Our fruit growers' cooperative lacks drivers for its narrow orchards. Our own machinery workshop will build a driverless battery tractor with a trailed mower, which also sprays and films the trees.

1. Ten machines a year.
2. Tractor and mower weigh at most 700 kg together, pass a 1.5 m gap and travel under branches 1.4 m up.
3. Working speed is at least 3.5 km/h. The machine climbs a 20 % grass slope, holds on it, and pulls 1,500 N on the level. Installed drive power is about 5.5 kW.
4. The outer wheels turn within a 3.2 m radius without scuffing the turf.
5. All four wheels stay on the ground when one drops 150 mm. Clearance under the tractor is 180 mm.
6. It mows at least 0.9 m wide for an hour per charge, at heights from 30 to 80 mm set by remote command. Stones and roots must not wreck the cutters.
7. Energy comes from the 48 V, 50 Ah modules that we stock: 19-inch rack type, 442 mm wide, 410 deep, 89 high, 24 kg. Charging is by our 230 V, 16 A IEC 60309 leads.
8. It carries 12 litres of spray at 4 bar. Two cameras and two nozzles, up to 0.3 kg each, reach 0.8 m from the centre line and 1.25 m up. A fine mist is also laid behind.
9. Whatever reaches out or stands up from the machine bears a branch's push of 50 N, or gives way to it.
10. Any stop command cuts all drives, and the cutters stand still within 5 s. With flat batteries the machine can be towed for an hour.
11. The hitch is a 50 mm ball to ISO 1103, its centre 420 mm above ground, because it also pulls our trailers.
12. Our workshop welds, turns, mills, saws, drills and prints plastics. Suppliers nearby cast, forge, mould, cut and form sheet, bend tube, grind, cut gears, wind springs, assemble circuit boards, harden, plate and coat.

**Design reasoning**

**What the orchard asks of the wheels**

I plan for 600 kg with the mower. A 20 % slope takes 600 × 9.81 × 0.196 = 1,150 N, and rolling on grass about 470 N more. On the level, the 1,500 N pull and the tractor's own 400 N make 1,900 N, which governs. For bumps I use three times the weight.

**Turning round wide batteries**

The modules need a 450 mm opening, and the frame is 570 mm over its rails. The tyres are 660 mm high and 285 wide. With steered front wheels at the 3.2 m limit, the inner wheel would swing 37° and leave about 385 mm between the wheels, less than one module. Skid steering would drag the tyres across the turf.

So the tractor bends in the middle, 35° each way, about a pivot halfway along its 1,320 mm wheelbase. The axle centres turn at 660 / tan 17.5° = 2.09 m and the outer tyres at 2.76 m. The rear wheels follow the front ones.

A self-locking 6,000 N screw actuator steers. Its shortest lever, at one lock, is 147 mm, which gives 880 N m. With the wheels rolling, I estimate a need of 350 N m. With them locked it would be 0.6 × 3,260 N × 0.505 m = 990 N m, so the wheels must be driven while it steers.

**Keeping four wheels down**

A rigid frame would lift a wheel at every rut, and four sprung wheels would each need a moving drive. One roll joint beside the pivot is simpler. It turns 12° each way against a peg, which lets one wheel drop 1,010 × sin 12° = 210 mm when the frame is straight, and 814 × sin 12° = 169 mm on the inside of a full-lock turn. With 10° the inner wheel would drop only about 140 mm, 10 mm too little. Kingpin and roll shaft are 45 mm thick and run in greased bronze bushes. At the actuator's 7,000 N peak the upper kingpin bush carries about 5,300 N, or 3.4 MPa.

**A drive in each wheel**

Two driven wheels would each need 1,900 / 2 × 0.33 = 314 N m. Four need 157 N m. Each wheel has a 750 W motor of 3,000 rpm and a 90:1 planetary reducer, together rated at 180 N m. That gives 33 rpm, 4.1 km/h and 4 × 180 / 0.33 = 2,180 N. The spring brakes hold 4 × 2.5 × 90 / 0.33 = 2,700 N.

The reducer carries no wheel load. A 35 mm shaft runs in two 6207 bearings, and the outer one lies within 1 mm of the tyre's middle plane. A side force of half the wheel's load, about 815 N at the ground, puts 815 × 330 / 42 = 6,400 N on each bearing, and the outer one also carries the wheel's 1,630 N, or 4,890 N over a bump: 11,300 N in all. Their static rating is 15,300 N.

**Where the mower can go**

Under the belly, a 640 mm long deck has 660 mm between the tyres when straight, but less than 300 mm on the inner side at full lock. A trailed mower keeps clear and leaves the ball free for trailers. Its two front wheels are fixed so that it tracks across a slope, and only the tail wheel swivels. In a steady turn at full lock the drawbar would stand at 46°, and the hitch allows 45°. The computer therefore limits the steering to 33°, which gives 43°, unless it is told that no mower is coupled.

**Cutting, and hitting roots**

Three 370 mm blades cut 1,040 mm. The middle one stands 245 mm ahead, which leaves 45 mm between the tips and a 35 mm overlap. Three motors would mean three brakes and three plugs. One 2.2 kW motor turns the centre spindle at 3,700 rpm with 5.7 N m, and one V-belt drives the other two. A disc spring holds each blade against a friction washer, which should slip at about 15 N m. The motor's peak is 8.6 N m, so normal cutting does not slip it.

The deck hangs on four 100 mm cranks. They swing 38° and move the blades from 25 to 90 mm. At the worst position the estimated 62 kg deck takes 608 × 96 / 106 = 550 N from a 1,500 N actuator.

**Reaching the trees, then ducking**

A fixed mast would stand 1.47 m high, above the branch limit. Each of four aluminium masts therefore folds flat on a worm gear, and a second gear motor swings its arm. Arm, guard and head need 9.81 × (0.34 × 0.25 + 0.3 × 0.53 + 0.3 × 0.57) = 4.1 N m of the arm motor's 8. Slip clutches of 30 and 12 N m let branches past. Two disc atomisers on braced stalks lay the mist behind.

**Current, stopping and cables**

Mowing draws about 72 A for the wheels, 61 for the blades and 13 for the rest: 146 A. Three modules would last 62 minutes, with nothing left for ageing. Four give 200 / 146 = 1.4 h. An inverter and charger feeds the mower and charges the pack.

The cabinet's two stop buttons are out of reach from the tail, so a third stands 0.9 m up on the right stalk, where it is reached from beside the drawbar. Stop buttons, radio stop, watchdog, charging lead and tilt switch all open one safety relay. It drops the contactors and cuts the brakes' current itself, so a motor running downhill cannot hold a brake off. For towing, a 3 Ah buffer battery lifts four 0.5 A brakes. The looms cross the pivot in slack loops, and the mower's leads unplug.

**Making ten a year**

Welded 40 × 40 × 4 box tube and laser-cut plate need no tooling. Bores that must line up sit in small weldments, such as the clevis and the knuckle, which are bored after welding. The clevis is then screwed to the frame. Shafts and housings are turned. Aerial holders and guards are printed, and the belt covers vacuum formed. Wheels, tyres, gear motors, actuators, most electrical units and the pressed deck shell are bought.

**Building and reaching things later**

The knuckle is pinned into its clevis on the bench, then the halves are joined. Batteries go in from above, followed by lid, inverter, wheel drives, boxes and masts. The mower is built apart and coupled last. For a new belt the motor lifts off three posts and drops back in line. Changing the lowest battery is slower, because the inverter, the lid and three modules come out first.

**Check against the brief**

- Ten a year: no dedicated moulds or dies except the covers' forming tools. The workshop's hours are to be worked out.
- Mass: about 600 kg, to be weighed.
- Gap and branches: met, 1,295 mm wide and 1,250 mm high with masts folded.
- Speed, slope and pull: met by calculation, 4.1 km/h and 2,180 N against 1,900 N. The brakes hold 2,700 N against the slope's 1,150 N. The tyres' grip on wet grass is to be tested.
- Drive power: met, 3,000 + 2,200 + 200 W and about 170 W for the two actuators.
- Turning: met, 2.76 m, or 2.9 m with the mower. Scuffing is to be tested.
- Wheel drop: met, 210 mm when straight and 169 mm for the inner wheels at full lock. The looms' slack at full lock and full roll is to be checked.
- Clearance: met, 217 mm under the drive plates.
- Mowing: met, 1,040 mm wide and 25 to 90 mm high, set by radio through the computer. The 1.4 h and the blades' slip are to be tested.
- Modules, charging inlet and hitch ball: met for the inlet, 230 V and 16 A, and the ball, 50 mm at 420 mm. The modules fit the 450 mm opening, but four leave only 1 mm under the lid. The bay is to be measured after welding, and the lid packed up if they touch.
- Spray: the tank holds 15 litres. The 4 bar and the mist are to be tested.
- Reach: met, 0.89 m out and 1.42 m up with 0.3 kg.
- Branches: pushed fore or aft, the masts slip at 30 / 0.69 = 43 N. An arm's tip yields upward at (12 + 4.1) / 0.57 = 28 N, and downward sooner. A stalk pushed at the top of its head sees 50 × 764 / 577 = 66 MPa, against a yield of 160 MPa or more. The grip of its clamps, the aerials, the arms' shafts and a sideways push on the masts are to be tested.
- Stopping: all drives are cut. The blades should need 0.04 kg m² × 387 rad/s / 5 N m = 3.1 s, less what air drag saves, to be tested.
- Towing: 3 Ah / 2 A = 1.5 h, less the relay's own draw. An hour leaves it 1 A, to be measured. If the machine stopped bent, the self-locking steering actuator must be unpinned first.

Some weak spots stay open. The battery bay is partly open and the inverter bare, so this is a machine for dry weather that is not hosed down. A shower or its own spray could still reach live parts, so before release the inverter must get a splash-proof housing and the bay covers over its gaps, with the cooling to be worked out. It has no touch-sensitive bumper or rear scanner, so someone with the radio stop must watch it. Before release, tractor and mower need pressure-sensitive bumpers in front and behind, on the safety relay, which can be squeezed further than the machine still rolls after touching, to be measured down a 20 % slope. Both needs are missed so far: the model still has the bare inverter and the partly open bay, and lacks the bumpers. All peaks together draw 258 A through a 200 A breaker, for a minute at most. Beyond that only the breaker would end it, by stopping the machine: the computer must cap the current, or breaker and cables must grow. The cut is narrower than the tyres, and at the lowest setting the deck's skirt runs only 10 mm above ground. If it digs in at the required 30 mm, where it has 15 mm, it must be made shorter.

design.py (build123d, millimetres) builds the pieces and their assembly, and ends with product, the parts list, where each made piece names the folder of its shop programs. Part 1 of 5:

FILE: design.py
"""RoboFermier: a battery orchard tractor that steers by bending, with four folding masts and a trailed three-blade mower."""
import functools
import math
from contextlib import contextmanager

from build123d import *


# y is forward and the origin lies under the rear axle. Front sizes are given with the frame straight, mower sizes from the hitch ball.
X, Y, Z = Vector(1, 0, 0), Vector(0, 1, 0), Vector(0, 0, 1)
SIDES = (-1, 1)

STEER, STEER_LOCK = 25, 35
YAW, YAW_LOCK = -20, 45
SWIVEL = -15
FRONT_SPLAY, REAR_SPLAY = 6, 11

# Fits
PLAY = 0.08  # off a shaft that runs in a bush
PRESS, CLOSING = 0.09, 0.07  # on a bush, and by how much its bore closes when it is pressed in
SMALL_PRESS, SMALL_CLOSING = 0.05, 0.04  # likewise, for the 12 mm bushes
RIB = 0.04  # on a bought plug or spring pin, which is drawn squeezed
BEARING_FIT = 0.012  # on a shaft in a ball bearing (k5), and off its seat (N7)
SEAT_RELIEF = 0.1  # off a shaft between its bearing seats
CUT_PLAY = 0.3  # in a laser-cut hole
END_PLAY, WELD_PLAY = 0.5, 0.8  # along a pin, between machined and between welded faces
CLEAR = {3: 3.4, 4: 4.5, 5: 5.5, 6: 6.6, 8: 9, 10: 11, 12: 13.5}
PITCH = {3: 0.5, 4: 0.7, 5: 0.8, 6: 1, 8: 1.25, 10: 1.5, 12: 1.75, 16: 2, 20: 2.5, 22: 1.5}
KEY_DEPTH = {6: 3.5, 8: 4, 10: 5}  # DIN 6885: in the shaft, by the key's width
CIRCLIP = {12: (11.5, 1, 1.1, 16), 20: (19, 1.2, 1.3, 23.5), 35: (33, 1.5, 1.6, 42)}  # DIN 471: groove, thickness, groove width, outside
BEARING = {"6204": (20, 28.6, 47, 14), "6207": (35, 46.5, 72, 17)}  # bore, inner ring, outside, width

# Wheels
TYRE_R, TYRE_W, TRACK, WHEELBASE, LUGS = 330, 285, 1010, 1320, 16
RIM_W, RIM_SEAT_R, RIM_FLANGE, SEAT_W, SEAT_TAPER = 216, 152, 17.5, 22, 5  # drop-centre rim 8.50 x 12
RIM_T, WELL_R, WELL_W, DISC_T, RIM_BORE, RIM_OFFSET = 3, 130, 110, 6, 80, 37
WHEEL_PCD, WHEEL_BOLTS, WHEEL_BOLT_L = 114.3, 5, 20  # 5 x 4.5 inch wheel fixing
VALVE_D, BEAD_GRIP = 11.3, 0.5

# Frames
TUBE, WALL, HALF = 40, 4, 285
LOW, HIGH = 300, 660  # heights of the rails' middles
TOP = HIGH + TUBE / 2
RAIL_X = HALF - TUBE / 2
POST = HIGH - LOW - TUBE
CROSS = 2 * (HALF - TUBE)
REAR_BACK, REAR_FRONT, TAIL_Y = -200, 120, -330
BAY_BACK, BAY_FRONT = 1120, 1680
SPINE, POST_STEP = 270, 100
BRACE_X = HALF - TUBE / math.sqrt(2)
BRACE = (BRACE_X - TUBE / 2) * math.sqrt(2)
BEAM = 2 * HALF
TOW_BAR, TOW_BOLTS, TOW_THREAD, TOW_SHANK, TOW_REACH = (30, 35, 170), (-65, 65), 16, 26, 128
DRIVE_PLATE = (240, 225, 10)
DRIVE_X = HALF + DRIVE_PLATE[2]

# Wheel drive, measured outward from the drive plate
HOUSING_L, HOUSING_PCD, CARRIER_PCD, MOTOR_PCD = 134, 180, 148, 112
HUB_FACE = TRACK / 2 + RIM_OFFSET - DRIVE_X
WHEEL_BEARINGS, HOUSING_FLANGE, CARRIER_FLANGE, HUB_T = (160, 202), 12, 148, 15
REDUCER_BACK, REDUCER_FACE, REDUCER_BORE, MOTOR_BACK, BRAKE_BACK = 72, 130, (93, 158), 28, 6
WHEEL_KEY, WHEEL_KEY_AT = (10, 8, 56), 124.5  # two, opposite each other: 97 MPa at the peak torque
WHEEL_RATIO = 90

# Centre pivot and roll bearing
PIVOT_Y, ROLL_Z, ROLL = 660, 470, 12
PIVOT_PLATE_Y, PIVOT_PLATE = 580, (100, 320, 10)
PIVOT_ARM_Z = 560
CLEVIS_Y, CLEVIS_Z, CLEVIS_BACK = PIVOT_PLATE_Y + PIVOT_PLATE[2], (LOW + PIVOT_ARM_Z) / 2, 20
CLEVIS_SCREWS, CLEVIS_PINS = [(s * 35, z - CLEVIS_Z) for s in SIDES for z in (LOW, PIVOT_ARM_Z)], [(s * 35, s * 60) for s in SIDES]
BOSS_D, BOSS_L, BOSS_Z, BUSH_SEAT, BUSH_FLANGE_D = 70, 190, 335, 52, 64
KINGPIN_D, SPIGOT_D = 45, 35
BUSH_FLANGE, LUG_T, KNUCKLE_T, CAP_THREAD = 3, 15, 12, 32
NIPPLE_AT, NIPPLE_L = 60, 5.5
KNUCKLE_Z = (425, 503)
WEB_Y, ROLL_SHAFT_Y, FLANGE_Y, FLANGE_T = 750, 744, 820, 15
BULKHEAD_Y, PEG_R, PEG_D = (862, 994), 120, 30
RAM_REAR, RAM_FRONT = (RAIL_X, 160), (200, 760)
PIN_D, LINK_PIN_D = 20, 12

# Masts
MAST_Y = (70, 1665)
FOOT, WORM_H = (64, 120, 8), 40
MAST_Z = TOP + FOOT[2] + WORM_H
MAST_X = 323
WORM_HOLES = [(x * 24, y * 48) for x in SIDES for y in SIDES]
SLEEVE, SLEEVE_TAIL, SLEEVE_TOP = (35, 45), 190, 360
MAST, MAST_FOOT, MAST_TOP = (30, 40), 250, 740
MAST_BOLTS, FLANGE_SCREWS = (280, 335), (-20, 20)
ARM_AT, ARM_RISE, ARM_MOTOR_SCREWS = 690, 50, (-32, 32)
ARM, ARM_STUB, ARM_REACH, GUARD_AT, HEAD_AT = 25, 90, 585, 490, 568
ARM_PIN, BUSH_D, SLEEVE_PLATE = (5, 24), 16, (36, 90, 5)
HOOP_R, HOOP_SCREW, ARM_HOLES = 115, (26, 80), (-25, -50)
REST_GAP = 0.3
PAD, PAD_AT, PAD_SCREWS = (20, 44, 2), (12.5, 140), (-13, 13)  # on the sleeve's tail: across it and along it

# Rack, boxes and batteries
RACK, RACK_X, RACK_H, RACK_Y = 30, 215, 340, (1140, 1665)
RACK_HOLES = (180, 320)
ROOF_Z, SHEET, PANEL = TOP + RACK_H + RACK, 3, 4  # a panel is as thick as its M4 threads are wide
ROOF_L = RACK_Y[1] - RACK_Y[0] + RACK
ROOF_Y, ROOF_SCREWS = sum(RACK_Y) / 2, (-220, 220)
BAY_Y = (BAY_BACK + BAY_FRONT) / 2
CLAD_SCREWS, LID_SCREWS = (-255, 255), (-170, 170)
BATTERY, BATTERY_FACE, RACK_HOLE_X, EAR_Z = (442, 410, 89), 1600, 232.5, 25  # 19 inch, 2 units
RACK_OPENING = 450  # IEC 60297
BATTERY_Z = [LOW + TUBE / 2 + SHEET + k * BATTERY[2] for k in range(4)]
POLES_X, POLE_Z = (140, 165), 45
BUS_BAR, BUS_AT, BUS_STUDS, BUS_ROW = (80, 36, 30), (90, BAY_FRONT - TUBE / 2), (62, 82, 102, 122), 9  # under the bay's top front tube
RISER_Y, RISER_X, SIGNAL_X = 1623, {"inverter": -142, "cabinet": 26, "breaker": 142}, -10  # where cables pass the bay's lid
INVERTER, INVERTER_Y = (380, 330, 100), 1400
INVERTER_FEET = [(x * 150, y * 178) for x in SIDES for y in SIDES]
BREAKER, BREAKER_AT = (90, 50, 62), (232, 1320)
INVERTER_FUSE, INVERTER_FUSE_AT = (70, 36, 28), (BREAKER_AT[0], 1470)
BAY_WALL_Y, BAY_WALL_T, BAY_INLET, BAY_INLET_D = BAY_BACK + 6, 2, (226, 500), 28
CABINET, CABINET_Z, DOOR_T, BAR_T = (436, 642, 190), 739, 25, 10
CABINET_BARS = (HIGH, TOP + RACK_HOLES[1])
CABINET_FIX = [(x * 175, z - CABINET_Z) for x in SIDES for z in CABINET_BARS]
CABINET_LOCKS, HINGE_D, HINGE_L = [(-200, y * 255) for y in SIDES], 12, 12
VENT_AT, SWITCH_AT, STOP_AT, LATCH_AT = (221, 103), (110, 96), (36, 103), (-97, 45)  # on the cabinet's side: up, forward
VENT_SCREWS, STOP_SCREWS, LATCH_SCREWS = [(-32, 53), (32, 53), (0, -55)], [(x * 26, y * 24) for x in SIDES for y in SIDES], [(-30, 0), (30, 0)]
SCANNER_Z, SCANNER_OUT, SCANNER_SCREWS, BRACKET_SCREWS, BRACKET_UP = -255, 50, (-28, 28), (-48, 48), 30
DRIVE_BOX, DRIVE_BOX_X, DRIVE_BOX_Z = (220, 280, 100), 113, 910
CONTROLLER_FEET = [(x * 60, y * 105) for x in SIDES for y in SIDES]
BRAKE_RELAY, BRAKE_RELAY_X = (110, 24, 64), 84
SPRAY_BOX, SPRAY_BOX_Z, SPRAY_POST_X = (410, 285, 170), 938, 185
SPRAY_BOX_FIX = [(x * SPRAY_POST_X, TOP + z - SPRAY_BOX_Z) for x in SIDES for z in RACK_HOLES]
SPRAY_BOX_LOCKS, SPRAY_SWITCH, LAMP_SWITCH = [(x * 115, -120) for x in SIDES], (-SPRAY_BOX[0] / 2, -62, 105), (-SPRAY_BOX[0] / 2, 5, 115)
SPRAY_WALL, COLD_PLATE = 4, 8
LID_T, BOX_WALL, BOX_BOSS = 15, 3, 8
CONTACTOR = (90, 80, 70)
CABINET_UNITS = {  # size and place on the mounting plate
    "Computer": ((170, 120, 60), (-60, 175)),
    "Receiver": ((80, 70, 30), (115, 175)),
    "Converter": ((150, 90, 45), (-70, 50)),
    "Steering driver": ((100, 80, 35), (105, 50)),
    "Contactor": (CONTACTOR, (-115, -160)),
    "Second contactor": (CONTACTOR, (-115, -258)),
    "Safety relay": ((100, 100, 110), (-8, -60)),
    "Stop receiver": ((50, 36, 30), (-75, 256)),
    "Fuse block": ((140, 90, 45), (99, -160)),
    "Mast driver": ((90, 70, 35), (110, -30)),
    "Control converter": ((80, 60, 35), (-120, -32)),
    "Blade fuses": ((90, 40, 35), (2, -228)),
    "Tow switch": ((40, 40, 50), (-8, -284)),
    "Buffer battery": ((110, 56, 75), (110, -274)),
}
SPRAY_UNITS = {"Mower drive": ((90, 140, 125), (-118, 30)), "Mower contactor": ((45, 50, 100), (-120, -78)), "Mast driver": (CABINET_UNITS["Mast driver"][0], (70, 70))}
BOARD, BOARD_AT, BOARD_PLUGS_Y, BOARD_HOLES = (120, 80, 1.6), (70, -50), 24, [(x * 55, y * 35) for x in (-1, 0, 1) for y in SIDES]
PLUG_X = {name: -50 + 12 * k for k, name in enumerate(("SUPPLY", "PUMP", "VALVE_L", "VALVE_R", "DISC_L", "DISC_R", "LAMP", "BEACON", "BUS"))}
EAR, SPACER_H = 9, 10
ANTENNA_AT, STAND_H, STAND_FEET = (0, 1530), 105, [(s * 17, -54) for s in SIDES]
HOLDERS_AT, FORK_AT, HOLDER_SCREWS = [(-170, 1220), (-35, 1220), (100, 1220)], (45, 1350), (-34, 34)
FORK_SPAN, ROOF_HOLE, GROMMET_D = 17, 12, 16
FORK_AERIALS = [(FORK_AT[0] + s * FORK_SPAN, FORK_AT[1]) for s in SIDES]
EARTH_Y, EARTH_STUD_L, LUG_REACH = (300, 1040), 12, 22  # on the rear and the front spine
ROOF_HOLES = [*HOLDERS_AT, *FORK_AERIALS, ANTENNA_AT]

# Sprayer and tail
TANK_AT, TANK_FEET = (0, 8, 730), [(x * 85, y * 45) for x in SIDES for y in SIDES]
TANK_ROWS = [(125, 262, 172, 32), (160, 292, 184, 40), (205, 312, 190, 46), (290, 320, 190, 48), (380, 322, 190, 52), (420, 296, 186, 60), (452, 200, 176, 84)]  # height, width, depth, corner
NECK_D, CAP_Z, STRAP_AT = 165, 475, (98, -62, 438)
SOCKET_X, SOCKET_Z, SOCKET_SCREWS = 103, 600, [(x * 30, y * 30) for x in SIDES for y in SIDES]
MANIFOLD, MANIFOLD_Y, PORT_Z, PORT_L, MANIFOLD_SCREWS, DISC_PORT_X = (80, 26, 30), -90, -21, 8, (-30, 30), 20
TAIL_T = 8
TAIL_TOP = LOW + 1.5 * TUBE + TAIL_T
HITCH_Y, WING_BOLT = -385, (460, -418)
STALK_AT, STALK_D, STALK_TOP, STALK_INLET, STALK_SCREW, LAMP_Z, HEAD_SCREW = (200, -342), 22, 1010, 30, 80, 955, -15
STALK_SOCKET_D = 35
TAIL_STOP_Z, TAIL_STOP_OUT = 900, 26  # the stop button's height, and its box's back behind the right stalk's axis
STRUT_TOP, STRUT_FOOT, CLAMP_W, CLAMP_T = (252, 605), (355, 400), 36, 20
STRUT, STRUT_W, STRUT_T = math.dist(STRUT_TOP, STRUT_FOOT), 28, 12
DISC_AT, DISC_AXIS = (32, 0, 152), Vector(0.7, -0.35, 0.6).normalized()

# Hitch and drawbar
BALL_D, BALL_Z, BALL_NECK, BALL_THREAD, BALL_SHANK = 50, 420, 28, 20, 38  # ISO 1103
DRAWBAR_SLOPE, BALL_TILT, MOWER_PITCH, HEAD_W, HEAD_BOLTS = 11, 15, 20, 58, (140, 190)
NOSE, NOSE_FROM, NOSE_TO, PLATE = 50, 110, 290, 8
DRAWBAR_AXIS = Vector(0, -math.cos(math.radians(DRAWBAR_SLOPE)), -math.sin(math.radians(DRAWBAR_SLOPE)))
LEG, LEG_X, DRAWBAR_L = 30, (17, 165), 920
LEG_SPREAD = math.degrees(math.atan2(LEG_X[1] - LEG_X[0], DRAWBAR_L - NOSE_TO - PLATE))
LEG_L = math.hypot(LEG_X[1] - LEG_X[0], DRAWBAR_L - NOSE_TO - PLATE)
LINK_REACH, LINK_NOSE, CLEVIS_T = 30, 17, 6  # from the base to the hinge, and from the hinge to the link's end
HINGE_GAP = {-1: LEG + 2, 1: LEG + 12}  # the left fork guides its link; the right one leaves 6 mm each way for the two welded spacings
LINK_Y = (DRAWBAR_L + TUBE + LINK_REACH) * DRAWBAR_AXIS.Y
BAR_Z = BALL_Z + (DRAWBAR_L + TUBE + LINK_REACH) * DRAWBAR_AXIS.Z
BAR_Y, BAR_L, OUTRIGGER_X, FRONT_WHEEL = -1065, 660, 300, (368, -1200)
BAR_BOLTS = (215, OUTRIGGER_X)
OUTRIGGER_L = math.dist((OUTRIGGER_X, BAR_Y), FRONT_WHEEL)
SIDE_ARM_X, TAIL_TUBE, TAIL_TUBE_D = 165, (-1825, 200), 25
DRAWBAR_W, TAIL_TUBE_L = 2 * LEG_X[1] + 70, 2 * SIDE_ARM_X + 24
CASTER_Y, CASTER_TRAIL, CASTER_R, CASTER_W = -1955, 42, 70, 102
FORK_T, FORK_W, FORK_GAP, FORK_BEND, FORK_Z = 5, 50, 104, 40, 160
CASTER_PLATE_Z, CASTER_PLATE_T = TAIL_TUBE[1] + TAIL_TUBE_D / 2, 6
CASTER_BEARINGS, BEACON_SCREWS = (169, 199), (-40, 40)
WHEEL_POST_D, WHEEL_POST_TOP = 40, 262

# Deck lift
SHAFT_Y, SHAFT_Z = (-1200, -1760), 220
CRANK, CRANK_ANGLE, LIFT_LEVER, TIE_LEVER, LEVER_ANGLE = 100, 18, 178, 70, 76
CRANK_X, HANGER_X, HANGER_T, TIE_X = 241.5, 250, 6, 110
LIFT_CASE_W, LIFT_EYE_W, LIFT_GAP = 40, 20, 6  # the gap lies between the gear case and the side arm
COLLAR_X, LIFT_X = SIDE_ARM_X + PLATE / 2 + WELD_PLAY, -SIDE_ARM_X - PLATE / 2 - LIFT_GAP - LIFT_CASE_W / 2
LIFT_BOSS_L = LIFT_GAP + (LIFT_CASE_W - LIFT_EYE_W) / 2 - END_PLAY
LEVER_BOSS_L = LIFT_BOSS_L - PLATE - WELD_PLAY
KEEPER_SCREWS = [(s * 28, 6) for s in SIDES]
LIFT_BASE = (-1690, 290)
CRANK_PINS = [(y + CRANK * math.cos(math.radians(CRANK_ANGLE)), SHAFT_Z + CRANK * math.sin(math.radians(CRANK_ANGLE))) for y in SHAFT_Y]
COLLAR_L = 9

# Deck
SPINDLE_X, SPINDLE_Y, CENTRE_Y = 335, -1590, -1345
SPINDLES = [(-SPINDLE_X, SPINDLE_Y), (SPINDLE_X, SPINDLE_Y), (0, CENTRE_Y)]
LOBE, DECK_T, SKIRT_Z, DECK_Z, DECK_SLOPE, SHOULDER = 198, 2.5, 70, 180, (70, 10), 24
DOUBLER_T, DOUBLER_R, DOUBLER_LEG, DOUBLER_BACK = 6, 120, 48, -1580
HANGER_FEET, HANGER_FOOT = (SPINDLE_Y - 115, SPINDLE_Y + 115), 45
NOTCH = (318, 276, 135)  # half widths below and above, height
COVER_H, COVER_T, COVER_GAP, COVER_DRAFT, POD_R, HOOD_NOSE, HOOD_WAIST = 48, 3, 1.8, 4, 72, 115, (222, 185)
POD_POSTS, HOOD_POSTS = [(-68, s * 26) for s in SIDES], [(-185, -1522), (185, -1522), (150, -1612)]
LIP_W, LIP_SCREWS, BEAD_R = 18, (-115, 115), 94
JUNCTION_AT, JUNCTION_SCREWS, TILT_EAR = (0, -1545), (-47, 47), 3
BLADE, BLADE_Z, BEVEL = (370, 50, 4), 85, (110, 30)
WING_SPAN, WING_L, WING_ANGLE, WING_BEND = (90, 170), 20, 35, 4 * BLADE[2]
WING_ROOT, WING_FLAT = 6, 8  # the radius in the corners, and the flat from the blade's back to the bend
BLADE_PILOT, FRICTION_T, DISC_SPRING, BLADE_WASHER = 25, 1.5, (50, 25.4, 1.25, 1.65), (36, 4)  # DIN 2093 C 50, 2.85 high when free
SPINDLE_END = BLADE_Z - DISC_SPRING[3]
SPINDLE_BEARINGS, SPINDLE_PCD, SPINDLE_HOLE = (105, 168), 86, 56
PULLEY_R, PULLEY_Z, PULLEY_W, BELT, GROOVE_ANGLE = 56, 191, 20, (13, 8), 34  # A section belt
PULLEY_KEY, MOTOR_KEY, CENTRE_SPINDLE_TOP = (6, 6, 18), (8, 7, 28), 243
COUPLING_D, COUPLING_HUB, COUPLING_GAP, COUPLING_HOLE = 55, 30, 18, 65  # size 24
IDLER_R, IDLERS, TENSIONER_AT, SPRING_AT, ANCHOR_X = 55, [(s * 108, -1510) for s in SIDES], (18, -1430), (32, -1605), -235
IDLER_Z, IDLER_W, PEG_NECK = 189, 22, 8
SPRING_L = SPRING_AT[0] - ANCHOR_X - PEG_NECK
PEDESTAL_D, PEDESTAL_PCD, PEDESTAL_T, POST_D, POST_SPIGOT, POST_TAP, MOTOR_Z, B14_PCD = 196, 168, 8, 20, 14, 22, 303, 115  # IEC 90 B14 face
NOSE_SCREWS = [(s * 76, 12) for s in SIDES]
DECK_EARTH = (28, -76, DECK_Z + COVER_H + PEDESTAL_T)  # on the pedestal
BAFFLE_T, BAFFLE_ARC, BAFFLE_STEP, BAFFLE_Z, BUMPER_D, BUMPER_ARC = 3, (-20, 62), 28, (80, 146), 12, 120  # angles from straight behind, inward


def steps(*rows):
    """(diameter, to) rows after a starting height, as (diameter, from, to)."""
    ends = [rows[0], *(z for _, z in rows[1:])]
    return [(d, z0, z1) for (d, z1), z0 in zip(rows[1:], ends)]


def pin_steps(d, grip):
    groove, _, width, _ = CIRCLIP[d]
    return steps(-4, (d + 8 - 2 * (d < 20), 0), (d - PLAY, grip), (groove, grip + width), (d - PLAY, grip + 5)), []


def seat_steps(number, places):
    """A shaft's two bearing seats, relieved between them."""
    bore, _, _, width = BEARING[number]
    return (bore + BEARING_FIT, places[0] + width), (bore - SEAT_RELIEF, places[1]), (bore + BEARING_FIT, places[1] + width)


def spacer_steps(number, places, housing):
    """A tube between two inner rings, which takes the force of pressing the shaft in past the balls; its collar keeps it near the middle of the housing until then."""
    bore, shoulder, _, width = BEARING[number]
    start, end, d = places[0] + width, places[1], math.floor(shoulder) - 1
    return steps(start, (d, start + 3), (housing - 2, start + 7), (d, end)), steps(start, (bore + 0.5, end))


def housing_steps(flange, seat):
    lower, upper = SPINDLE_BEARINGS
    return (steps(lower, (62, seat - SPINDLE_FLANGE), (flange, seat), (SPINDLE_HOLE - 0.5, upper + 14)),
            steps(lower, (47 - BEARING_FIT, lower + 14), (41, upper), (47 - BEARING_FIT, upper + 14)))


def spindle_steps(top):
    clip = PULLEY_Z + PULLEY_W
    return steps(SPINDLE_END, (BLADE_PILOT, BLADE_Z + BLADE[2] + FRICTION_T), (64, 101), (27, SPINDLE_BEARINGS[0]), *seat_steps("6204", SPINDLE_BEARINGS), (19.98, clip), (19, clip + 1.3), (19.98, top)), []


LUG_Z = (BOSS_Z - BUSH_FLANGE - LUG_T, BOSS_Z + BOSS_L + BUSH_FLANGE + WELD_PLAY)
KINGPIN_SHOULDER = LUG_Z[1] - LUG_Z[0] + WELD_PLAY  # its bolt clamps the lower lug against this shoulder; the head stays clear, so the knuckle turns freely
KINGPIN_L = KINGPIN_SHOULDER + LUG_T - WELD_PLAY
ROLL_SHAFT_L = FLANGE_Y + FLANGE_T + BOSS_L + 2 * BUSH_FLANGE + WELD_PLAY - ROLL_SHAFT_Y
GRIP = {"ram": KNUCKLE_Z[1] + KNUCKLE_T - KNUCKLE_Z[0] + WELD_PLAY, "caster": FORK_GAP + 2 * FORK_T + WELD_PLAY, "link": 16,
        "lever": PLATE + LEVER_BOSS_L + LIFT_EYE_W + 3 * END_PLAY, "base": PLATE + LIFT_BOSS_L + LIFT_EYE_W + 2 * END_PLAY}
HINGE_GRIP = {s: gap + 2 * CLEVIS_T + WELD_PLAY for s, gap in HINGE_GAP.items()}

# Turned pieces: outside steps, inside steps
DRIVE_HOUSING = steps(-6, (146, 0), (198, HOUSING_FLANGE), (160, HOUSING_L)), steps(-6, (136, HOUSING_L))
CARRIER_END = WHEEL_BEARINGS[1] + 26
BEARING_CARRIER = (steps(REDUCER_FACE, (135.9, HOUSING_L), (160, CARRIER_FLANGE), (92, CARRIER_END)),
                   steps(REDUCER_FACE, (72 - BEARING_FIT, WHEEL_BEARINGS[0] + 17), (64, WHEEL_BEARINGS[1]), (72 - BEARING_FIT, CARRIER_END)))
WHEEL_SHAFT = (steps(REDUCER_BORE[0] + 1, (34.98, WHEEL_BEARINGS[0] - 1.6), (33, WHEEL_BEARINGS[0]), *seat_steps("6207", WHEEL_BEARINGS), (45, HUB_FACE - HUB_T), (138, HUB_FACE), (RIM_BORE - 0.4, HUB_FACE + 8)),
               steps(HUB_FACE, (60, HUB_FACE + 8)))
PIVOT_BOSS = steps(0, (BOSS_D, BOSS_L)), steps(0, (BUSH_SEAT, 38), (BUSH_SEAT - 4, BOSS_L - 38), (BUSH_SEAT, BOSS_L))
PIVOT_BUSH = steps(-35, (BUSH_SEAT + PRESS, 0), (BUSH_FLANGE_D, BUSH_FLANGE)), steps(-35, (KINGPIN_D + CLOSING, BUSH_FLANGE))
KINGPIN = steps(-8, (54, 0), (KINGPIN_D - PLAY, KINGPIN_SHOULDER), (SPIGOT_D - 0.04, KINGPIN_L)), []
ROLL_SHAFT = steps(0, (KINGPIN_D - PLAY, ROLL_SHAFT_L)), []
LINK_BUSH = steps(0, (BUSH_D + SMALL_PRESS, LEG)), steps(0, (LINK_PIN_D + SMALL_CLOSING, LEG))
ARM_BUSH = steps(-MAST[1], (BUSH_D + SMALL_PRESS, 0), (22, 3.2)), steps(-MAST[1], (12 + SMALL_CLOSING, 3.2))
MAST_SPACER = steps(2.03 - SLEEVE[0] / 2, (11.9, SLEEVE[0] / 2 - 2.03)), steps(2.03 - SLEEVE[0] / 2, (CLEAR[6], SLEEVE[0] / 2 - 2.03))
ARM_HUB = steps(-ARM / 2 - 14, (24, -ARM / 2), (17.9, ARM / 2)), steps(-ARM / 2 - 14, (12, ARM / 2))
STALK_SOCKET = steps(0, (STALK_SOCKET_D, 100)), steps(0, (STALK_D + 0.25, 100))
COLLAR = steps(0, (27, COLLAR_L)), steps(0, (20.25, COLLAR_L))
LIFT_BOSS, LEVER_BOSS = [(steps(0, (24, length)), steps(0, (LINK_PIN_D + 0.2, length))) for length in (LIFT_BOSS_L, LEVER_BOSS_L)]
CASTER_TOP = CASTER_PLATE_Z + CASTER_PLATE_T
CASTER_BOSS = steps(CASTER_BEARINGS[0], (60, CASTER_TOP)), steps(CASTER_BEARINGS[0], (47 - BEARING_FIT, CASTER_BEARINGS[1] + 14), (41, CASTER_TOP))
CASTER_SPACER = steps(CASTER_BEARINGS[0] + 14, (46.8, CASTER_BEARINGS[1])), steps(CASTER_BEARINGS[0] + 14, (41, CASTER_BEARINGS[1]))  # between the outer rings
CASTER_STEM = steps(FORK_Z, (20, FORK_Z + FORK_T), (27, CASTER_BEARINGS[0]), (20 + BEARING_FIT, CASTER_BEARINGS[1] + 14), (19, CASTER_BEARINGS[1] + 15.3), (19.9, CASTER_BEARINGS[1] + 18.5)), []
WHEEL_POST = steps(FORK_Z, (20, FORK_Z + FORK_T), (WHEEL_POST_D, WHEEL_POST_TOP)), []
SPINDLE_FLANGE, DOUBLER_Z = 12, DECK_Z - DECK_T - DOUBLER_T
FLANGE_Z = DOUBLER_Z - SPINDLE_FLANGE
SPINDLE_HOUSING = housing_steps(108, DECK_Z - DECK_T)
CENTRE_HOUSING = housing_steps(PEDESTAL_D, DOUBLER_Z)  # its flange lies under the doubler and carries the motor's posts
PEDESTAL_POST = steps(FLANGE_Z + END_PLAY, (POST_SPIGOT - 0.03, DOUBLER_Z), (POST_D, DECK_Z + COVER_H), (POST_SPIGOT - 0.03, DECK_Z + COVER_H + PEDESTAL_T - END_PLAY)), []
SPINDLE_SPACER, STEM_SPACER, WHEEL_SPACER = spacer_steps("6204", SPINDLE_BEARINGS, 41), spacer_steps("6204", CASTER_BEARINGS, 41), spacer_steps("6207", WHEEL_BEARINGS, 64)
SIDE_SPINDLE, CENTRE_SPINDLE = spindle_steps(PULLEY_Z + PULLEY_W + 5), spindle_steps(CENTRE_SPINDLE_TOP)
PULLEY = steps(0, (2 * PULLEY_R, PULLEY_W)), steps(0, (20, PULLEY_W))
GROOVE_DEPTH = 11
MOTOR_PLATE = steps(-10, (140, 0)), steps(-10, (70, -3.5), (95, 0))
TENSIONER_Z = (IDLER_Z - PLATE, IDLER_Z - PLATE + LEG)
TENSIONER_PIN = steps(DOUBLER_Z + 3, (LINK_PIN_D, DECK_Z), (22, TENSIONER_Z[0]), (LINK_PIN_D - PLAY, TENSIONER_Z[1] + 0.3), (11.5, TENSIONER_Z[1] + 1.4), (LINK_PIN_D - PLAY, TENSIONER_Z[1] + 4)), []
TENSIONER_BOSS = steps(0, (25, LEG)), steps(0, (BUSH_D, LEG))
SPRING_PEG = steps(0, (PEG_NECK, 32), (13, 35)), []


# Features

def at(x=0, y=0, z=0, up=Z, along=None):
    """A place whose own z points "up" and whose own x points "along"."""
    return Plane((x, y, z), x_dir=along or (Y if abs(up.X) > 0.999 else X), z_dir=up).location


def polar(r, angle, centre=(0, 0)):
    return centre[0] + r * math.cos(math.radians(angle)), centre[1] + r * math.sin(math.radians(angle))


def ring(pcd, count, start=0, centre=(0, 0)):
    return [polar(pcd / 2, start + 360 * k / count, centre) for k in range(count)]


def level(points, z):
    return [(x, y, z) for x, y in points]


def block(xs, ys, zs, r=0, mode=Mode.ADD):
    """A rectangle between limits, with round corners, extruded along z."""
    with BuildSketch(Plane.XY.offset(zs[0])) as base:
        with Locations((sum(xs) / 2, sum(ys) / 2)):
            RectangleRounded(xs[1] - xs[0], ys[1] - ys[0], r) if r else Rectangle(xs[1] - xs[0], ys[1] - ys[0])
    extrude(base.sketch, amount=zs[1] - zs[0], mode=mode)


def about(size):
    return -size / 2, size / 2


def bosses(d, points, way, length, mode=Mode.ADD):
    with Locations(*[Plane(p, z_dir=way).location for p in points]):
        Cylinder(d / 2, length, align=(Align.CENTER, Align.CENTER, Align.MIN), mode=mode)


def holes(d, points, way, length):
    bosses(d, points, way, length, Mode.SUBTRACT)


def revolved(points, mode=Mode.ADD):
    with BuildSketch(Plane.XZ) as half:
        Polygon(*points, align=None)
    revolve(half.sketch, axis=Axis.Z, mode=mode)


def contour(rows, inside=False, blind=False, edge=0.5):
    """(radius, z) along turned steps, with a lead-in chamfer on each open corner; circlip grooves stay sharp."""
    s, points = (-1 if inside else 1), []
    for k, (d, z0, z1) in enumerate(rows):
        ends = []
        for j in (k - 1, k + 1):
            if 0 <= j < len(rows):
                ends.append(s * (d - rows[j][0]) > 3 * edge and rows[j][2] - rows[j][1] > 1.7)
            else:
                ends.append(j > 0 or not blind)
        ends = [e and z1 - z0 > 3 * edge for e in ends]
        points += [(d / 2 - s * edge, z0), (d / 2, z0 + edge)] if ends[0] else [(d / 2, z0)]
        points += [(d / 2, z1 - edge), (d / 2 - s * edge, z1)] if ends[1] else [(d / 2, z1)]
    return points


def turn(shape):
    outside, inside = shape
    revolved([(0, outside[0][1]), *contour(outside), (0, outside[-1][2])])
    if inside:
        revolved([(0, inside[0][1]), *contour(inside, inside=True, blind=inside[0][1] > outside[0][1]), (0, inside[-1][2])], Mode.SUBTRACT)


def turned(shape):
    with BuildPart() as piece:
        turn(shape)
    return piece.part


def tube(w, h, wall, length, mitres=(0, 0), start=0):
    """Box tube along z, its ends mitred about y."""
    with BuildPart() as piece:
        with BuildSketch(Plane.XY.offset(start - w)):
            RectangleRounded(w, h, wall + 1)
            RectangleRounded(w - 2 * wall, h - 2 * wall, 1, mode=Mode.SUBTRACT)
        extrude(amount=length + 2 * w)
        for z, mitre, keep in zip((start, start + length), mitres, (Keep.TOP, Keep.BOTTOM)):
            split(bisect_by=Plane((0, 0, z), z_dir=(-math.tan(math.radians(mitre)), 0, 1)), keep=keep)
    return piece.part


def pipe(d, wall, length):
    """Round tube along z, or bar if it has no wall."""
    with BuildPart() as piece:
        with BuildSketch():
            Circle(d / 2)
            if wall:
                Circle(d / 2 - wall, mode=Mode.SUBTRACT)
        extrude(amount=length)
    return piece.part


def circles(d, points, mode=Mode.SUBTRACT):
    with Locations(*points):
        Circle(d / 2, mode=mode)


def outline(points, r=0):
    """A polygon with round corners; a point's third number is its own radius."""
    shape = Polygon(*[p[:2] for p in points], align=None, mode=Mode.PRIVATE)
    for p in points:
        if radius := (p[2] if len(p) > 2 else r):
            shape = shape.face().fillet_2d(radius, [shape.vertices().sort_by_distance((*p[:2], 0))[0]])
    add(shape)


def wrap(wheels):
    """A closed line anticlockwise round (x, y, r) circles; a negative r lies outside it."""
    runs = []
    for (x0, y0, r0), (x1, y1, r1) in zip(wheels, wheels[1:] + wheels[:1]):
        side = math.degrees(math.atan2(y1 - y0, x1 - x0) - math.acos((r0 - r1) / math.hypot(x1 - x0, y1 - y0)))
        runs.append((polar(r0, side, (x0, y0)), polar(r1, side, (x1, y1))))
    with BuildLine() as line:
        for (a, b), (c, _) in zip(runs, runs[1:] + runs[:1]):
            TangentArc(b, c, tangent=Line(a, b) % 1)
    return line.wire()


def strip(points, t, r):
    """The section of bent sheet: its middle line through points, with inside radius r."""
    with BuildSketch() as section:
        with BuildLine():
            middle = FilletPolyline(*points, radius=r + t / 2)
            offset(amount=t / 2, side=Side.LEFT, mode=Mode.REPLACE)
        make_face()
        with BuildLine():
            add(middle)
            offset(amount=t / 2, side=Side.RIGHT, mode=Mode.REPLACE)
        make_face()
    return section.sketch


def key_seat(key, r, z):
    """The middle of a keyway's floor on the +x side of a shaft, at DIN 6885 depth."""
    return r - KEY_DEPTH[key[0]], 0, z


def keyway(key, r, z, side=1):
    with BuildSketch(Plane((side * key_seat(key, r, z)[0], 0, z), x_dir=Z, z_dir=X * side)) as slot:
        SlotOverall(key[2], key[0])
    extrude(slot.sketch, amount=key[1], mode=Mode.SUBTRACT)


def key_slot_reach(key, r):
    return r + key[1] - KEY_DEPTH[key[0]] + 0.3


def key_slot(key, r, zs, side=1):
    block(sorted((0, side * key_slot_reach(key, r))), about(key[0]), zs, mode=Mode.SUBTRACT)


# Frame tubes

def make_frame_post():
    return tube(TUBE, TUBE, WALL, POST)


def make_cross_tube():
    return tube(TUBE, TUBE, WALL, CROSS, start=-CROSS / 2)


def make_bus_beam():
    with BuildPart() as beam:
        add(make_cross_tube())
        holes(4, [(0, -TUBE / 2, s * x) for s in SIDES for x, _ in ears(BUS_BAR, BUS_AT)], Y, WALL)
    return beam.part


def make_tow_beam():
    with BuildPart() as beam:
        add(make_cross_tube())
        holes(CLEAR[12], [(-TUBE / 2, 0, x) for x in TOW_BOLTS], X, TUBE)
    return beam.part


def make_tail_rail():
    return tube(TUBE, TUBE, WALL, REAR_FRONT - TAIL_Y)


def make_tail_beam():
    return tube(TUBE, TUBE, WALL, BEAM)


def make_frame_brace():
    return tube(TUBE, TUBE, WALL, BRACE, mitres=(-45, 45))


def make_short_spine():
    return tube(TUBE, TUBE, WALL, SPINE)


def make_long_spine():
    return tube(TUBE, TUBE, WALL, PIVOT_PLATE_Y - REAR_FRONT)


def make_pivot_arm():
    return tube(TUBE, TUBE, WALL, PIVOT_PLATE_Y - REAR_FRONT - SPINE)


def make_bay_rail():
    length = BAY_FRONT - BAY_BACK
    with BuildPart() as rail:
        add(tube(TUBE, TUBE, WALL, length, start=-length / 2))
        holes(4, [(TUBE / 2, 0, z) for z in CLAD_SCREWS], -X, WALL)
        holes(4, [(0, TUBE / 2, z) for z in LID_SCREWS], -Y, WALL)
    return rail.part


def make_rack_post():
    with BuildPart() as post:
        add(tube(RACK, RACK, WALL, RACK_H))
        holes(4, [(0, RACK / 2, z) for z in RACK_HOLES], -Y, WALL)
        holes(9, [(-RACK / 2, 0, z) for z in range(40, RACK_H - 20, 40)], X, RACK)
    return post.part


def make_roof_rail():
    with BuildPart() as rail:
        add(tube(RACK, RACK, WALL, ROOF_L, start=-ROOF_L / 2))
        holes(4, [(0, RACK / 2, z) for z in ROOF_SCREWS], -Y, WALL)
        holes(9, [(-RACK / 2, 0, z) for z in range(-200, 201, 40)], X, RACK)
    return rail.part


# Frame plates

HOUSING_SCREWS, CARRIER_SCREWS, MOTOR_SCREWS = ring(HOUSING_PCD, 6), ring(CARRIER_PCD, 6, 30), ring(MOTOR_PCD, 4, 45)


def make_drive_plate():
    w, h, t = DRIVE_PLATE
    with BuildPart() as plate:
        with BuildSketch():
            outline([(-w / 2, -h / 2, 70), (w / 2, -h / 2, 70), (w / 2, h / 2), (-w / 2, h / 2)], 10)
            circles(DRIVE_HOUSING[0][0][0] + CUT_PLAY, [(0, 0)])
            circles(8, HOUSING_SCREWS)
        extrude(amount=t)
    return plate.part


def clevis_plate(t, screw_holes):
    with BuildPart() as plate:
        with BuildSketch():
            RectangleRounded(*PIVOT_PLATE[:2], 8)
            circles(screw_holes, CLEVIS_SCREWS)
            circles(ARM_PIN[0], CLEVIS_PINS)
        extrude(amount=t)
    return plate.part


def make_pivot_plate():
    return clevis_plate(PIVOT_PLATE[2], CLEAR[10])


def make_clevis_back():
    return clevis_plate(CLEVIS_BACK, 10)


def pivot_lug(pin):
    root = CLEVIS_Y + CLEVIS_BACK - PIVOT_Y
    with BuildPart() as lug:
        with BuildSketch():
            outline([(-42, root), (42, root), (42, 42, 38), (-42, 42, 38)])
            circles(pin, [(0, 0)])
        extrude(amount=LUG_T)
    return lug.part


def make_lower_lug():
    return pivot_lug(SPIGOT_D)


def make_upper_lug():
    return pivot_lug(KINGPIN_D)


def make_ram_lug():
    root = REAR_FRONT - RAM_REAR[1]
    with BuildPart() as lug:
        with BuildSketch():
            outline([(-16, root), (16, root), (26, -10, 20), (26, 26, 22), (-26, 26, 22), (-26, -10, 20)])
            circles(PIN_D + 0.2, [(0, 0)])
        extrude(amount=KNUCKLE_T)
    return lug.part


def make_knuckle_plate():
    eye, front = (RAM_FRONT[0], RAM_FRONT[1] - PIVOT_Y), FLANGE_Y - PIVOT_Y
    with BuildPart() as plate:
        with BuildSketch():
            add(Face(wrap([(0, 0, 46), (*eye, 26), (40, front - 25, 25), (-40, front - 25, 25)])))
            circles(BOSS_D + CUT_PLAY, [(0, 0)])
            circles(PIN_D + 0.2, [eye])
        extrude(amount=KNUCKLE_T)
    return plate.part


def make_knuckle_web():
    with BuildPart() as web:
        with BuildSketch():
            Rectangle(80, KNUCKLE_Z[1] - KNUCKLE_Z[0] - KNUCKLE_T)
            circles(KINGPIN_D + 0.2, [(0, 0)])
        extrude(amount=KNUCKLE_T)
    return web.part


def make_knuckle_flange():
    """Its fork is the stop of the roll: each side meets the peg at ROLL."""
    flank = [polar(PEG_D / 2, -ROLL, polar(r, 90 - ROLL)) for r in (PEG_R - 20, PEG_R + 20)]
    right = [(70, -60, 10), (70, flank[1][1], 10), (*flank[1], 3), (*flank[0], 4)]
    with BuildPart() as flange:
        with BuildSketch():
            outline(right + [(-x, y, r) for x, y, r in right[::-1]])
            circles(KINGPIN_D + 0.2, [(0, 0)])
        extrude(amount=FLANGE_T)
    return flange.part


def make_bulkhead():
    low, high = LOW + TUBE / 2 - ROLL_Z, HIGH - TUBE / 2 - ROLL_Z
    right = [(35, low), (58, -40, 30), (58, 40, 30), (35, high)]
    with BuildPart() as plate:
        with BuildSketch():
            outline(right + [(-p[0], *p[1:]) for p in right[::-1]])
            circles(BOSS_D + CUT_PLAY, [(0, 0)])
            circles(PEG_D + CUT_PLAY, [(0, PEG_R)])
        extrude(amount=10)
    return plate.part


def make_roll_peg():
    return pipe(PEG_D, 0, BULKHEAD_Y[1] + 16 - FLANGE_Y)


def make_pin_cap():
    with BuildPart() as cap:
        with BuildSketch():
            Circle(BUSH_FLANGE_D / 2)
            circles(CLEAR[12], [(0, 0)])
        extrude(amount=PLATE)
    return cap.part


def make_mast_foot():
    with BuildPart() as foot:
        with BuildSketch():
            RectangleRounded(*FOOT[:2], 5)
            circles(5, WORM_HOLES)
        extrude(amount=FOOT[2])
    return foot.part


def make_tail_plate():
    right = [(45, HITCH_Y - 40, 30), (70, -372, 30), (330, -392, 60), (490, -445, 10), (490, -405, 10), (380, -346, 20), (330, -346, 8), (330, TAIL_Y + TUBE - 8, 5)]
    with BuildPart() as plate:
        with BuildSketch():
            outline(right + [(-x, y, r) for x, y, r in right[::-1]])
            circles(BALL_THREAD + 0.5, [(0, HITCH_Y)])
            circles(CLEAR[8], [(s * WING_BOLT[0], WING_BOLT[1]) for s in SIDES])
        extrude(amount=TAIL_T)
    return plate.part


def make_strut_lug():
    root = TAIL_TOP - STRUT_FOOT[1]
    with BuildPart() as lug:
        with BuildSketch():
            outline([(-16, root), (16, root), (16, 16, 14), (-16, 16, 14)])
            circles(8, [(0, 0)])
        extrude(amount=PLATE)
    return lug.part


def make_socket_plate():
    pads = [(s * SOCKET_X, 0) for s in SIDES]
    with BuildPart() as plate:
        with BuildSketch():
            with Locations((0, -32)):
                RectangleRounded(2 * HALF - 20, 30, 3)
            with Locations(*pads):
                RectangleRounded(84, 94, 4)
            with Locations(*[(x, -32) for x in (-220, -180, -40, 0, 40, 180, 220)]):
                SlotOverall(24, 9, mode=Mode.SUBTRACT)
            circles(32, pads)
            circles(4, [(cx + x, y) for cx, _ in pads for x, y in SOCKET_SCREWS])
        extrude(amount=4)
    return plate.part


TRAY_LINE = [(REAR_BACK + TUBE / 2, TOP), (REAR_BACK + TUBE / 2, TANK_AT[2] - SHEET / 2), (REAR_FRONT - TUBE / 2, TANK_AT[2] - SHEET / 2), (REAR_FRONT - TUBE / 2, TOP)]


def make_tank_tray():
    with BuildPart() as tray:
        extrude(Plane.YZ * strip(TRAY_LINE, SHEET, SHEET), amount=125, both=True)
        holes(CLEAR[6], [(x, y + TANK_AT[1], TANK_AT[2]) for x, y in TANK_FEET], -Z, SHEET)
        holes(40, [(0, TANK_AT[1], TANK_AT[2])], -Z, SHEET)
        holes(CLEAR[4], [(x, MANIFOLD_Y, TANK_AT[2]) for x in MANIFOLD_SCREWS], -Z, SHEET)
    return tray.part


def make_battery_floor():
    """It closes the bay below, with a drain hole near each corner."""
    with BuildPart() as floor:
        with BuildSketch():
            with Locations((0, BAY_WALL_Y + BAY_WALL_T)):
                Rectangle(CROSS - 1, BAY_FRONT - TUBE / 2 - BAY_WALL_Y - BAY_WALL_T, align=(Align.CENTER, Align.MIN))
            with Locations(*[(s * CROSS / 2, BATTERY_FACE - 3) for s in SIDES]):
                Rectangle(CROSS - RACK_OPENING + 1, 7, mode=Mode.SUBTRACT)
            circles(8, [(s * RACK_HOLE_X, y) for s in SIDES for y in (BAY_BACK + 55, BAY_FRONT - 55)])
        extrude(amount=SHEET)
    return floor.part


def make_bay_wall():
    """It closes the bay behind; a socket reaches the roll shaft's bolt through its middle hole."""
    with BuildPart() as wall:
        with BuildSketch():
            with Locations((0, (LOW + HIGH) / 2)):
                Rectangle(CROSS, POST)
            circles(BAY_INLET_D, [(0, ROLL_Z), *[(s * BAY_INLET[0], BAY_INLET[1]) for s in SIDES]])
        extrude(amount=BAY_WALL_T)
    return wall.part


def mast_rest(depth):
    """It stands on the top rail, and the folded mast lies on it."""
    inner, tip, top = HALF - TUBE + 3, MAST_X + SLEEVE[0] / 2 + 4, MAST_Z - depth / 2 - REST_GAP
    with BuildPart() as rest:
        with BuildSketch():
            outline([(inner, TOP), (HALF, TOP), (tip, TOP + 8, 3), (tip, top, 3), (inner, top, 3)])
            circles(9, [(x, top - 11) for x in (RAIL_X, RAIL_X + 30)])
        extrude(amount=PLATE)
    return rest.part


def make_front_rest():
    return mast_rest(MAST[1])


def make_rear_rest():
    return mast_rest(SLEEVE[1])


def make_rack_strip():
    with BuildPart() as plate:
        with BuildSketch():
            with Locations((RACK_OPENING / 2, LOW - 12)):
                Rectangle((CROSS - RACK_OPENING) / 2, HIGH - LOW + 24, align=Align.MIN)
            circles(6, [(RACK_HOLE_X, z + EAR_Z) for z in BATTERY_Z])
        extrude(amount=6)
    return plate.part


def make_cabinet_bar():
    with BuildPart() as bar:
        with BuildSketch():
            RectangleRounded(2 * RACK_X + 14, 24, 3)
            circles(8, [(x, 0) for x, _ in CABINET_FIX[::2]])
        extrude(amount=BAR_T)
    return bar.part


def make_tow_bar():
    depth, h, length = TOW_BAR
    with BuildPart() as bar:
        block(about(depth), about(h), about(length))
        holes(CLEAR[12], [(depth / 2, 0, z) for z in TOW_BOLTS], -X, depth)
        holes(TOW_THREAD, [(depth / 2, 0, 0)], -X, depth)
    return bar.part


def make_tow_eye():
    with BuildPart() as eye:
        turn((steps(-TOW_SHANK, (TOW_THREAD, 0), (24, 14), (18, TOW_REACH - 34)), []))
        revolved([(0, TOW_REACH - 35), (8.5, TOW_REACH - 35), (6, TOW_REACH - 22), (0, TOW_REACH - 22)])
        with Locations(at(0, 0, TOW_REACH, up=Y)):
            Torus(22, 7.5)
    return eye.part


CLAD = (BAY_FRONT - BAY_BACK - 6, HIGH - LOW + TUBE - 6, 2)
TREAD_BAR, TREAD_CELL = 36, 54
CLAD_HOLES = [(y, z * (HIGH - LOW) / 2) for y in CLAD_SCREWS for z in SIDES]


def tread(columns, rows, keep=lambda x, y: True):
    """The bars of a tread pattern as (x, y, angle); engraved, not rolled."""
    cells = [(TREAD_CELL * (i - (columns - 1) / 2), TREAD_CELL * (j - (rows - 1) / 2), -45 if (i + j) % 2 else 45) for i in range(columns) for j in range(rows)]
    return [(*polar(k * 7, a + 90, (x, y)), a) for x, y, a in cells if keep(x, y) for k in range(-2, 3)]


def engrave(bars, z):
    with Locations(*[Location((x, y, z), (0, 0, a)) for x, y, a in bars]):
        Box(TREAD_BAR, 2, 0.5, mode=Mode.SUBTRACT)

def cladding_tread(side):
    notch_x, notch_top = side * (WHEELBASE - BAY_Y), TYRE_R + DRIVE_PLATE[1] / 2 - (HIGH + LOW) / 2
    return tread(9, 7, lambda x, y: abs(x - notch_x) > DRIVE_PLATE[0] / 2 + 30 or y > notch_top + 30)


def cladding(side):
    with BuildPart() as panel:
        with BuildSketch():
            RectangleRounded(*CLAD[:2], 4)
            with Locations((side * (WHEELBASE - BAY_Y), TYRE_R - (HIGH + LOW) / 2)):
                RectangleRounded(DRIVE_PLATE[0] + 12, DRIVE_PLATE[1] + 12, 12, mode=Mode.SUBTRACT)
            circles(CLEAR[4], CLAD_HOLES)
        extrude(amount=CLAD[2])
        engrave(cladding_tread(side), CLAD[2])
    return panel.part


def make_left_cladding():
    return cladding(-1)


def make_right_cladding():
    return cladding(1)


def make_bay_lid():
    """Its tongue roofs the batteries' poles and laps onto the front tube, set in sealant."""
    back, shoulder, tip = RACK_Y[0] + RACK / 2 + 2, MAST_Y[1] - FOOT[1] / 2 - 5, RACK_Y[1] - RACK / 2 - 1
    edge, tongue, post = HALF - 5, RAIL_X - FOOT[0] / 2 - 3, RACK_X - RACK / 2 - 5
    right = [(edge, back, 6), (edge, shoulder, 6), (tongue, shoulder, 3), (tongue, tip - 4, 3), (post, tip - 4, 0), (post - 4, tip, 0)]
    with BuildPart() as lid:
        with BuildSketch():
            outline([(s * x, y - BAY_Y, r) for s in SIDES[::-1] for x, y, r in right[::s]])
            circles(BAY_INLET_D, [(x, RISER_Y - BAY_Y) for x in RISER_X.values()])
            circles(ROOF_HOLE, [(SIGNAL_X, RISER_Y - BAY_Y)])
            circles(CLEAR[4], [(s * RAIL_X, y) for s in SIDES for y in LID_SCREWS])
            circles(4, [(x, y + INVERTER_Y - BAY_Y) for x, y in INVERTER_FEET])
            circles(4, [(x, y - BAY_Y + d) for size, (x, y) in ((BREAKER, BREAKER_AT), (INVERTER_FUSE, INVERTER_FUSE_AT)) for d, _ in ears(size)])
        extrude(amount=PANEL)
    return lid.part


def make_roof():
    with BuildPart() as roof:
        with BuildSketch():
            RectangleRounded(2 * RACK_X + RACK + 6, ROOF_L, 6)
            circles(CLEAR[4], [(s * RACK_X, y) for s in SIDES for y in ROOF_SCREWS])
            circles(4, [(x, y - ROOF_Y + d) for x, y in [*HOLDERS_AT, FORK_AT] for d in HOLDER_SCREWS])
            circles(4, [(ANTENNA_AT[0] + x, ANTENNA_AT[1] - ROOF_Y + y) for x, y in STAND_FEET])
            circles(ROOF_HOLE, [(x, y - ROOF_Y) for x, y in ROOF_HOLES])
        extrude(amount=PANEL)
    return roof.part


WALL_TREAD = tread(8, 4)


def make_rack_wall():
    with BuildPart() as wall:
        with BuildSketch():
            RectangleRounded(2 * RACK_X + RACK - 14, DRIVE_BOX[1] - 14, 6)
            circles(4, [(s * DRIVE_BOX_X + x, y) for s in SIDES for x, y in CONTROLLER_FEET])
            circles(4, [(s * (DRIVE_BOX_X - BRAKE_RELAY_X), y) for s in SIDES for y, _ in ears(BRAKE_RELAY)])
        extrude(amount=PANEL)
        engrave(WALL_TREAD, PANEL)
    return wall.part


def ears(size, centre=(0, 0)):
    return [(centre[0] + s * (size[0] / 2 + EAR), centre[1]) for s in SIDES]


def make_cabinet_plate():
    with BuildPart() as plate:
        with BuildSketch():
            with Locations((0, -15)):
                RectangleRounded(CABINET[0] - 58, 580, 8)
            circles(CLEAR[8], CABINET_FIX)
            circles(4, [p for size, centre in CABINET_UNITS.values() for p in ears(size, centre)])
            circles(INLET_D, [CABINET_INLET])
        extrude(amount=PANEL)
    return plate.part


def make_sprayer_plate():
    with BuildPart() as plate:
        with BuildSketch():
            RectangleRounded(SPRAY_BOX[0] - 14, 212, 8)
            circles(CLEAR[4], SPRAY_BOX_FIX)
            circles(4, [p for size, centre in SPRAY_UNITS.values() for p in ears(size, centre)])
            circles(3, [(BOARD_AT[0] + x, BOARD_AT[1] + y) for x, y in BOARD_HOLES])
        extrude(amount=COLD_PLATE)
    return plate.part


def make_output_board():
    with BuildPart() as board:
        with BuildSketch():
            Rectangle(*BOARD[:2])
            circles(3.2, BOARD_HOLES)
        extrude(amount=BOARD[2])
    return board.part


STAND_LINE = [(-68, PANEL / 2), (-32, PANEL / 2), (-32, STAND_H - PANEL / 2), (26, STAND_H - PANEL / 2)]


def make_antenna_stand():
    with BuildPart() as stand:
        extrude(Plane.YZ * strip(STAND_LINE, PANEL, PANEL), amount=28, both=True)
        holes(CLEAR[4], level(STAND_FEET, 0), Z, PANEL)
        holes(CLEAR[12], [(0, 0, STAND_H)], -Z, PANEL)
    return stand.part


# Turned pieces of the tractor

def make_drive_housing():
    with BuildPart() as housing:
        turn(DRIVE_HOUSING)
        holes(CLEAR[8], level(HOUSING_SCREWS, HOUSING_FLANGE), -Z, HOUSING_FLANGE)
        holes(6, level(CARRIER_SCREWS, HOUSING_L), -Z, 20)
    return housing.part


def make_bearing_carrier():
    with BuildPart() as carrier:
        turn(BEARING_CARRIER)
        holes(CLEAR[6], level(CARRIER_SCREWS, CARRIER_FLANGE), -Z, CARRIER_FLANGE - HOUSING_L)
        holes(CLEAR[8], level(ring(WHEEL_PCD, WHEEL_BOLTS), CARRIER_FLANGE), -Z, CARRIER_FLANGE - REDUCER_FACE)
    return carrier.part


def make_wheel_shaft():
    with BuildPart() as shaft:
        turn(WHEEL_SHAFT)
        holes(12, level(ring(WHEEL_PCD, WHEEL_BOLTS), HUB_FACE), -Z, HUB_T)
        for s in SIDES:
            keyway(WHEEL_KEY, 17.5, WHEEL_KEY_AT, s)
    return shaft.part


def make_wheel_spacer():
    return turned(WHEEL_SPACER)


def make_pivot_boss():
    with BuildPart() as boss:
        turn(PIVOT_BOSS)
        holes(6, [(-BOSS_D / 2, 0, NIPPLE_AT)], X, BOSS_D / 2)
    return boss.part


def make_pivot_bush():
    return turned(PIVOT_BUSH)


def make_kingpin():
    with BuildPart() as pin:
        turn(KINGPIN)
        holes(12, [(0, 0, KINGPIN_L)], -Z, CAP_THREAD)
    return pin.part


def make_roll_shaft():
    with BuildPart() as shaft:
        turn(ROLL_SHAFT)
        holes(12, [(0, 0, ROLL_SHAFT_L)], -Z, CAP_THREAD)
    return shaft.part


def make_ram_pin():
    return turned(pin_steps(PIN_D, GRIP["ram"]))


def make_stalk_socket():
    with BuildPart() as socket:
        turn(STALK_SOCKET)
        holes(6, [(0, -STALK_SOCKET_D / 2, STALK_SCREW)], Y, 10)
        holes(10, [(-STALK_SOCKET_D / 2, 0, STALK_INLET)], X, STALK_SOCKET_D)
    return socket.part


# Wheels

def rim_side(side):
    """The tyre's side of the rim from the well outward: ledge, hump, tapered bead seat and flange."""
    heel, toe = RIM_W / 2, RIM_W / 2 - SEAT_W
    toe_r = RIM_SEAT_R - SEAT_W * math.tan(math.radians(SEAT_TAPER))
    return [(r, side * z) for r, z in ((WELL_R, WELL_W / 2), (toe_r - 1, WELL_W / 2 + 9), (toe_r - 1, toe - 11), (toe_r + 1.2, toe - 5), (toe_r, toe),
                                       (RIM_SEAT_R, heel), (RIM_SEAT_R + RIM_FLANGE - 1, heel), (RIM_SEAT_R + RIM_FLANGE, heel + 13))]


VALVE_AXIS = Vector(-9, 0, rim_side(1)[1][0] - WELL_R).normalized()
VALVE_AT = Vector((rim_side(1)[1][0] + WELL_R) / 2, 0, WELL_W / 2 + 4.5) + VALVE_AXIS * RIM_T


def make_rim():
    with BuildPart() as rim:
        with BuildSketch(Plane.XZ):
            with BuildLine():
                FilletPolyline(*rim_side(-1)[::-1], *rim_side(1), radius=4)
                offset(amount=RIM_T, side=Side.LEFT)
            make_face()
        revolve(axis=Axis.Z)
        with BuildSketch(Plane.XZ):
            face, edge = RIM_OFFSET, WELL_R - RIM_T + 0.5
            outline([(RIM_BORE / 2, face), (100, face, 20), (edge, face + 9), (edge, face + 9 + DISC_T), (100, face + DISC_T, 14), (RIM_BORE / 2, face + DISC_T)])
        revolve(axis=Axis.Z)
        holes(CLEAR[12], level(ring(WHEEL_PCD, WHEEL_BOLTS), RIM_OFFSET), Z, DISC_T)
        holes(VALVE_D, [VALVE_AT + VALVE_AXIS * 2], -VALVE_AXIS, RIM_T + 4)
    return rim.part


def tyre_section(r0, w0, bulge, shoulder, crown):
    """A closed section from the bead (r0, w0) over the sidewall's bulge and the shoulder to the crown."""
    flip = lambda p: (p[0], -p[1])
    with BuildSketch(Plane.XZ) as section:
        with BuildLine():
            ThreePointArc((r0, w0), bulge, shoulder)
            ThreePointArc(shoulder, (crown, 0), flip(shoulder))
            ThreePointArc(flip(shoulder), flip(bulge), (r0, -w0))
            Line((r0, -w0), (r0, w0))
        make_face()
        fillet(section.vertices().group_by(Axis.X)[-1], 22 if crown < TYRE_R else 8)
    return section.sketch


def tyre_lug(side):
    """A curved bar from the middle of the tread over the shoulder, wider at its root."""
    sections = []
    for r, half in ((TYRE_R + 10, 10), (190, 20)):
        k = r / TYRE_R
        line = [(k * u, side * w) for u, w in ((160, -14), (62, 64), (0, TYRE_W / 2 + 4))]
        with BuildSketch(Plane.XZ.offset(-r)) as bar:
            with BuildLine():
                front = ThreePointArc(*[(u + half * f, w + side * half * g) for (u, w), f, g in zip(line, (0.8, 1.3, 1.4), (0.9, 0, 0))])
                back = ThreePointArc(*[(u - half * f, w - side * half * g) for (u, w), f, g in zip(line, (1, 1.3, 1.4), (0.3, 0, 0))])
                Line(front @ 0, back @ 0)
                Line(front @ 1, back @ 1)
            make_face()
        sections.append(bar.sketch)
    with BuildPart() as lug:
        loft(sections, ruled=True)
        revolve(tyre_section(240, 131, (276, 140), (311, TYRE_W / 2), TYRE_R), axis=Axis.Z, mode=Mode.INTERSECT)
    return lug.part


def make_tyre():
    heel, toe, top = RIM_W / 2, RIM_W / 2 - SEAT_W, RIM_SEAT_R + RIM_FLANGE + 1
    bead = [(rim_side(1)[4][0] - BEAD_GRIP, toe), (RIM_SEAT_R - BEAD_GRIP, heel - 3), (RIM_SEAT_R + 3, heel), (top, heel)]
    with BuildPart() as tyre:
        revolve(tyre_section(top, heel, (238, 137), (287, 130), 305), axis=Axis.Z)
        for side in SIDES:
            lug = tyre_lug(side)
            with PolarLocations(0, LUGS, start_angle=side * 90 / LUGS):
                add(lug)
        revolve(tyre_section(top - 1, toe + 2, (238, 125), (273, 118), 291), axis=Axis.Z, mode=Mode.SUBTRACT)
        for side in SIDES:
            revolved([(r, side * z) for r, z in (*bead, (top, toe + 3))])
    return tyre.part
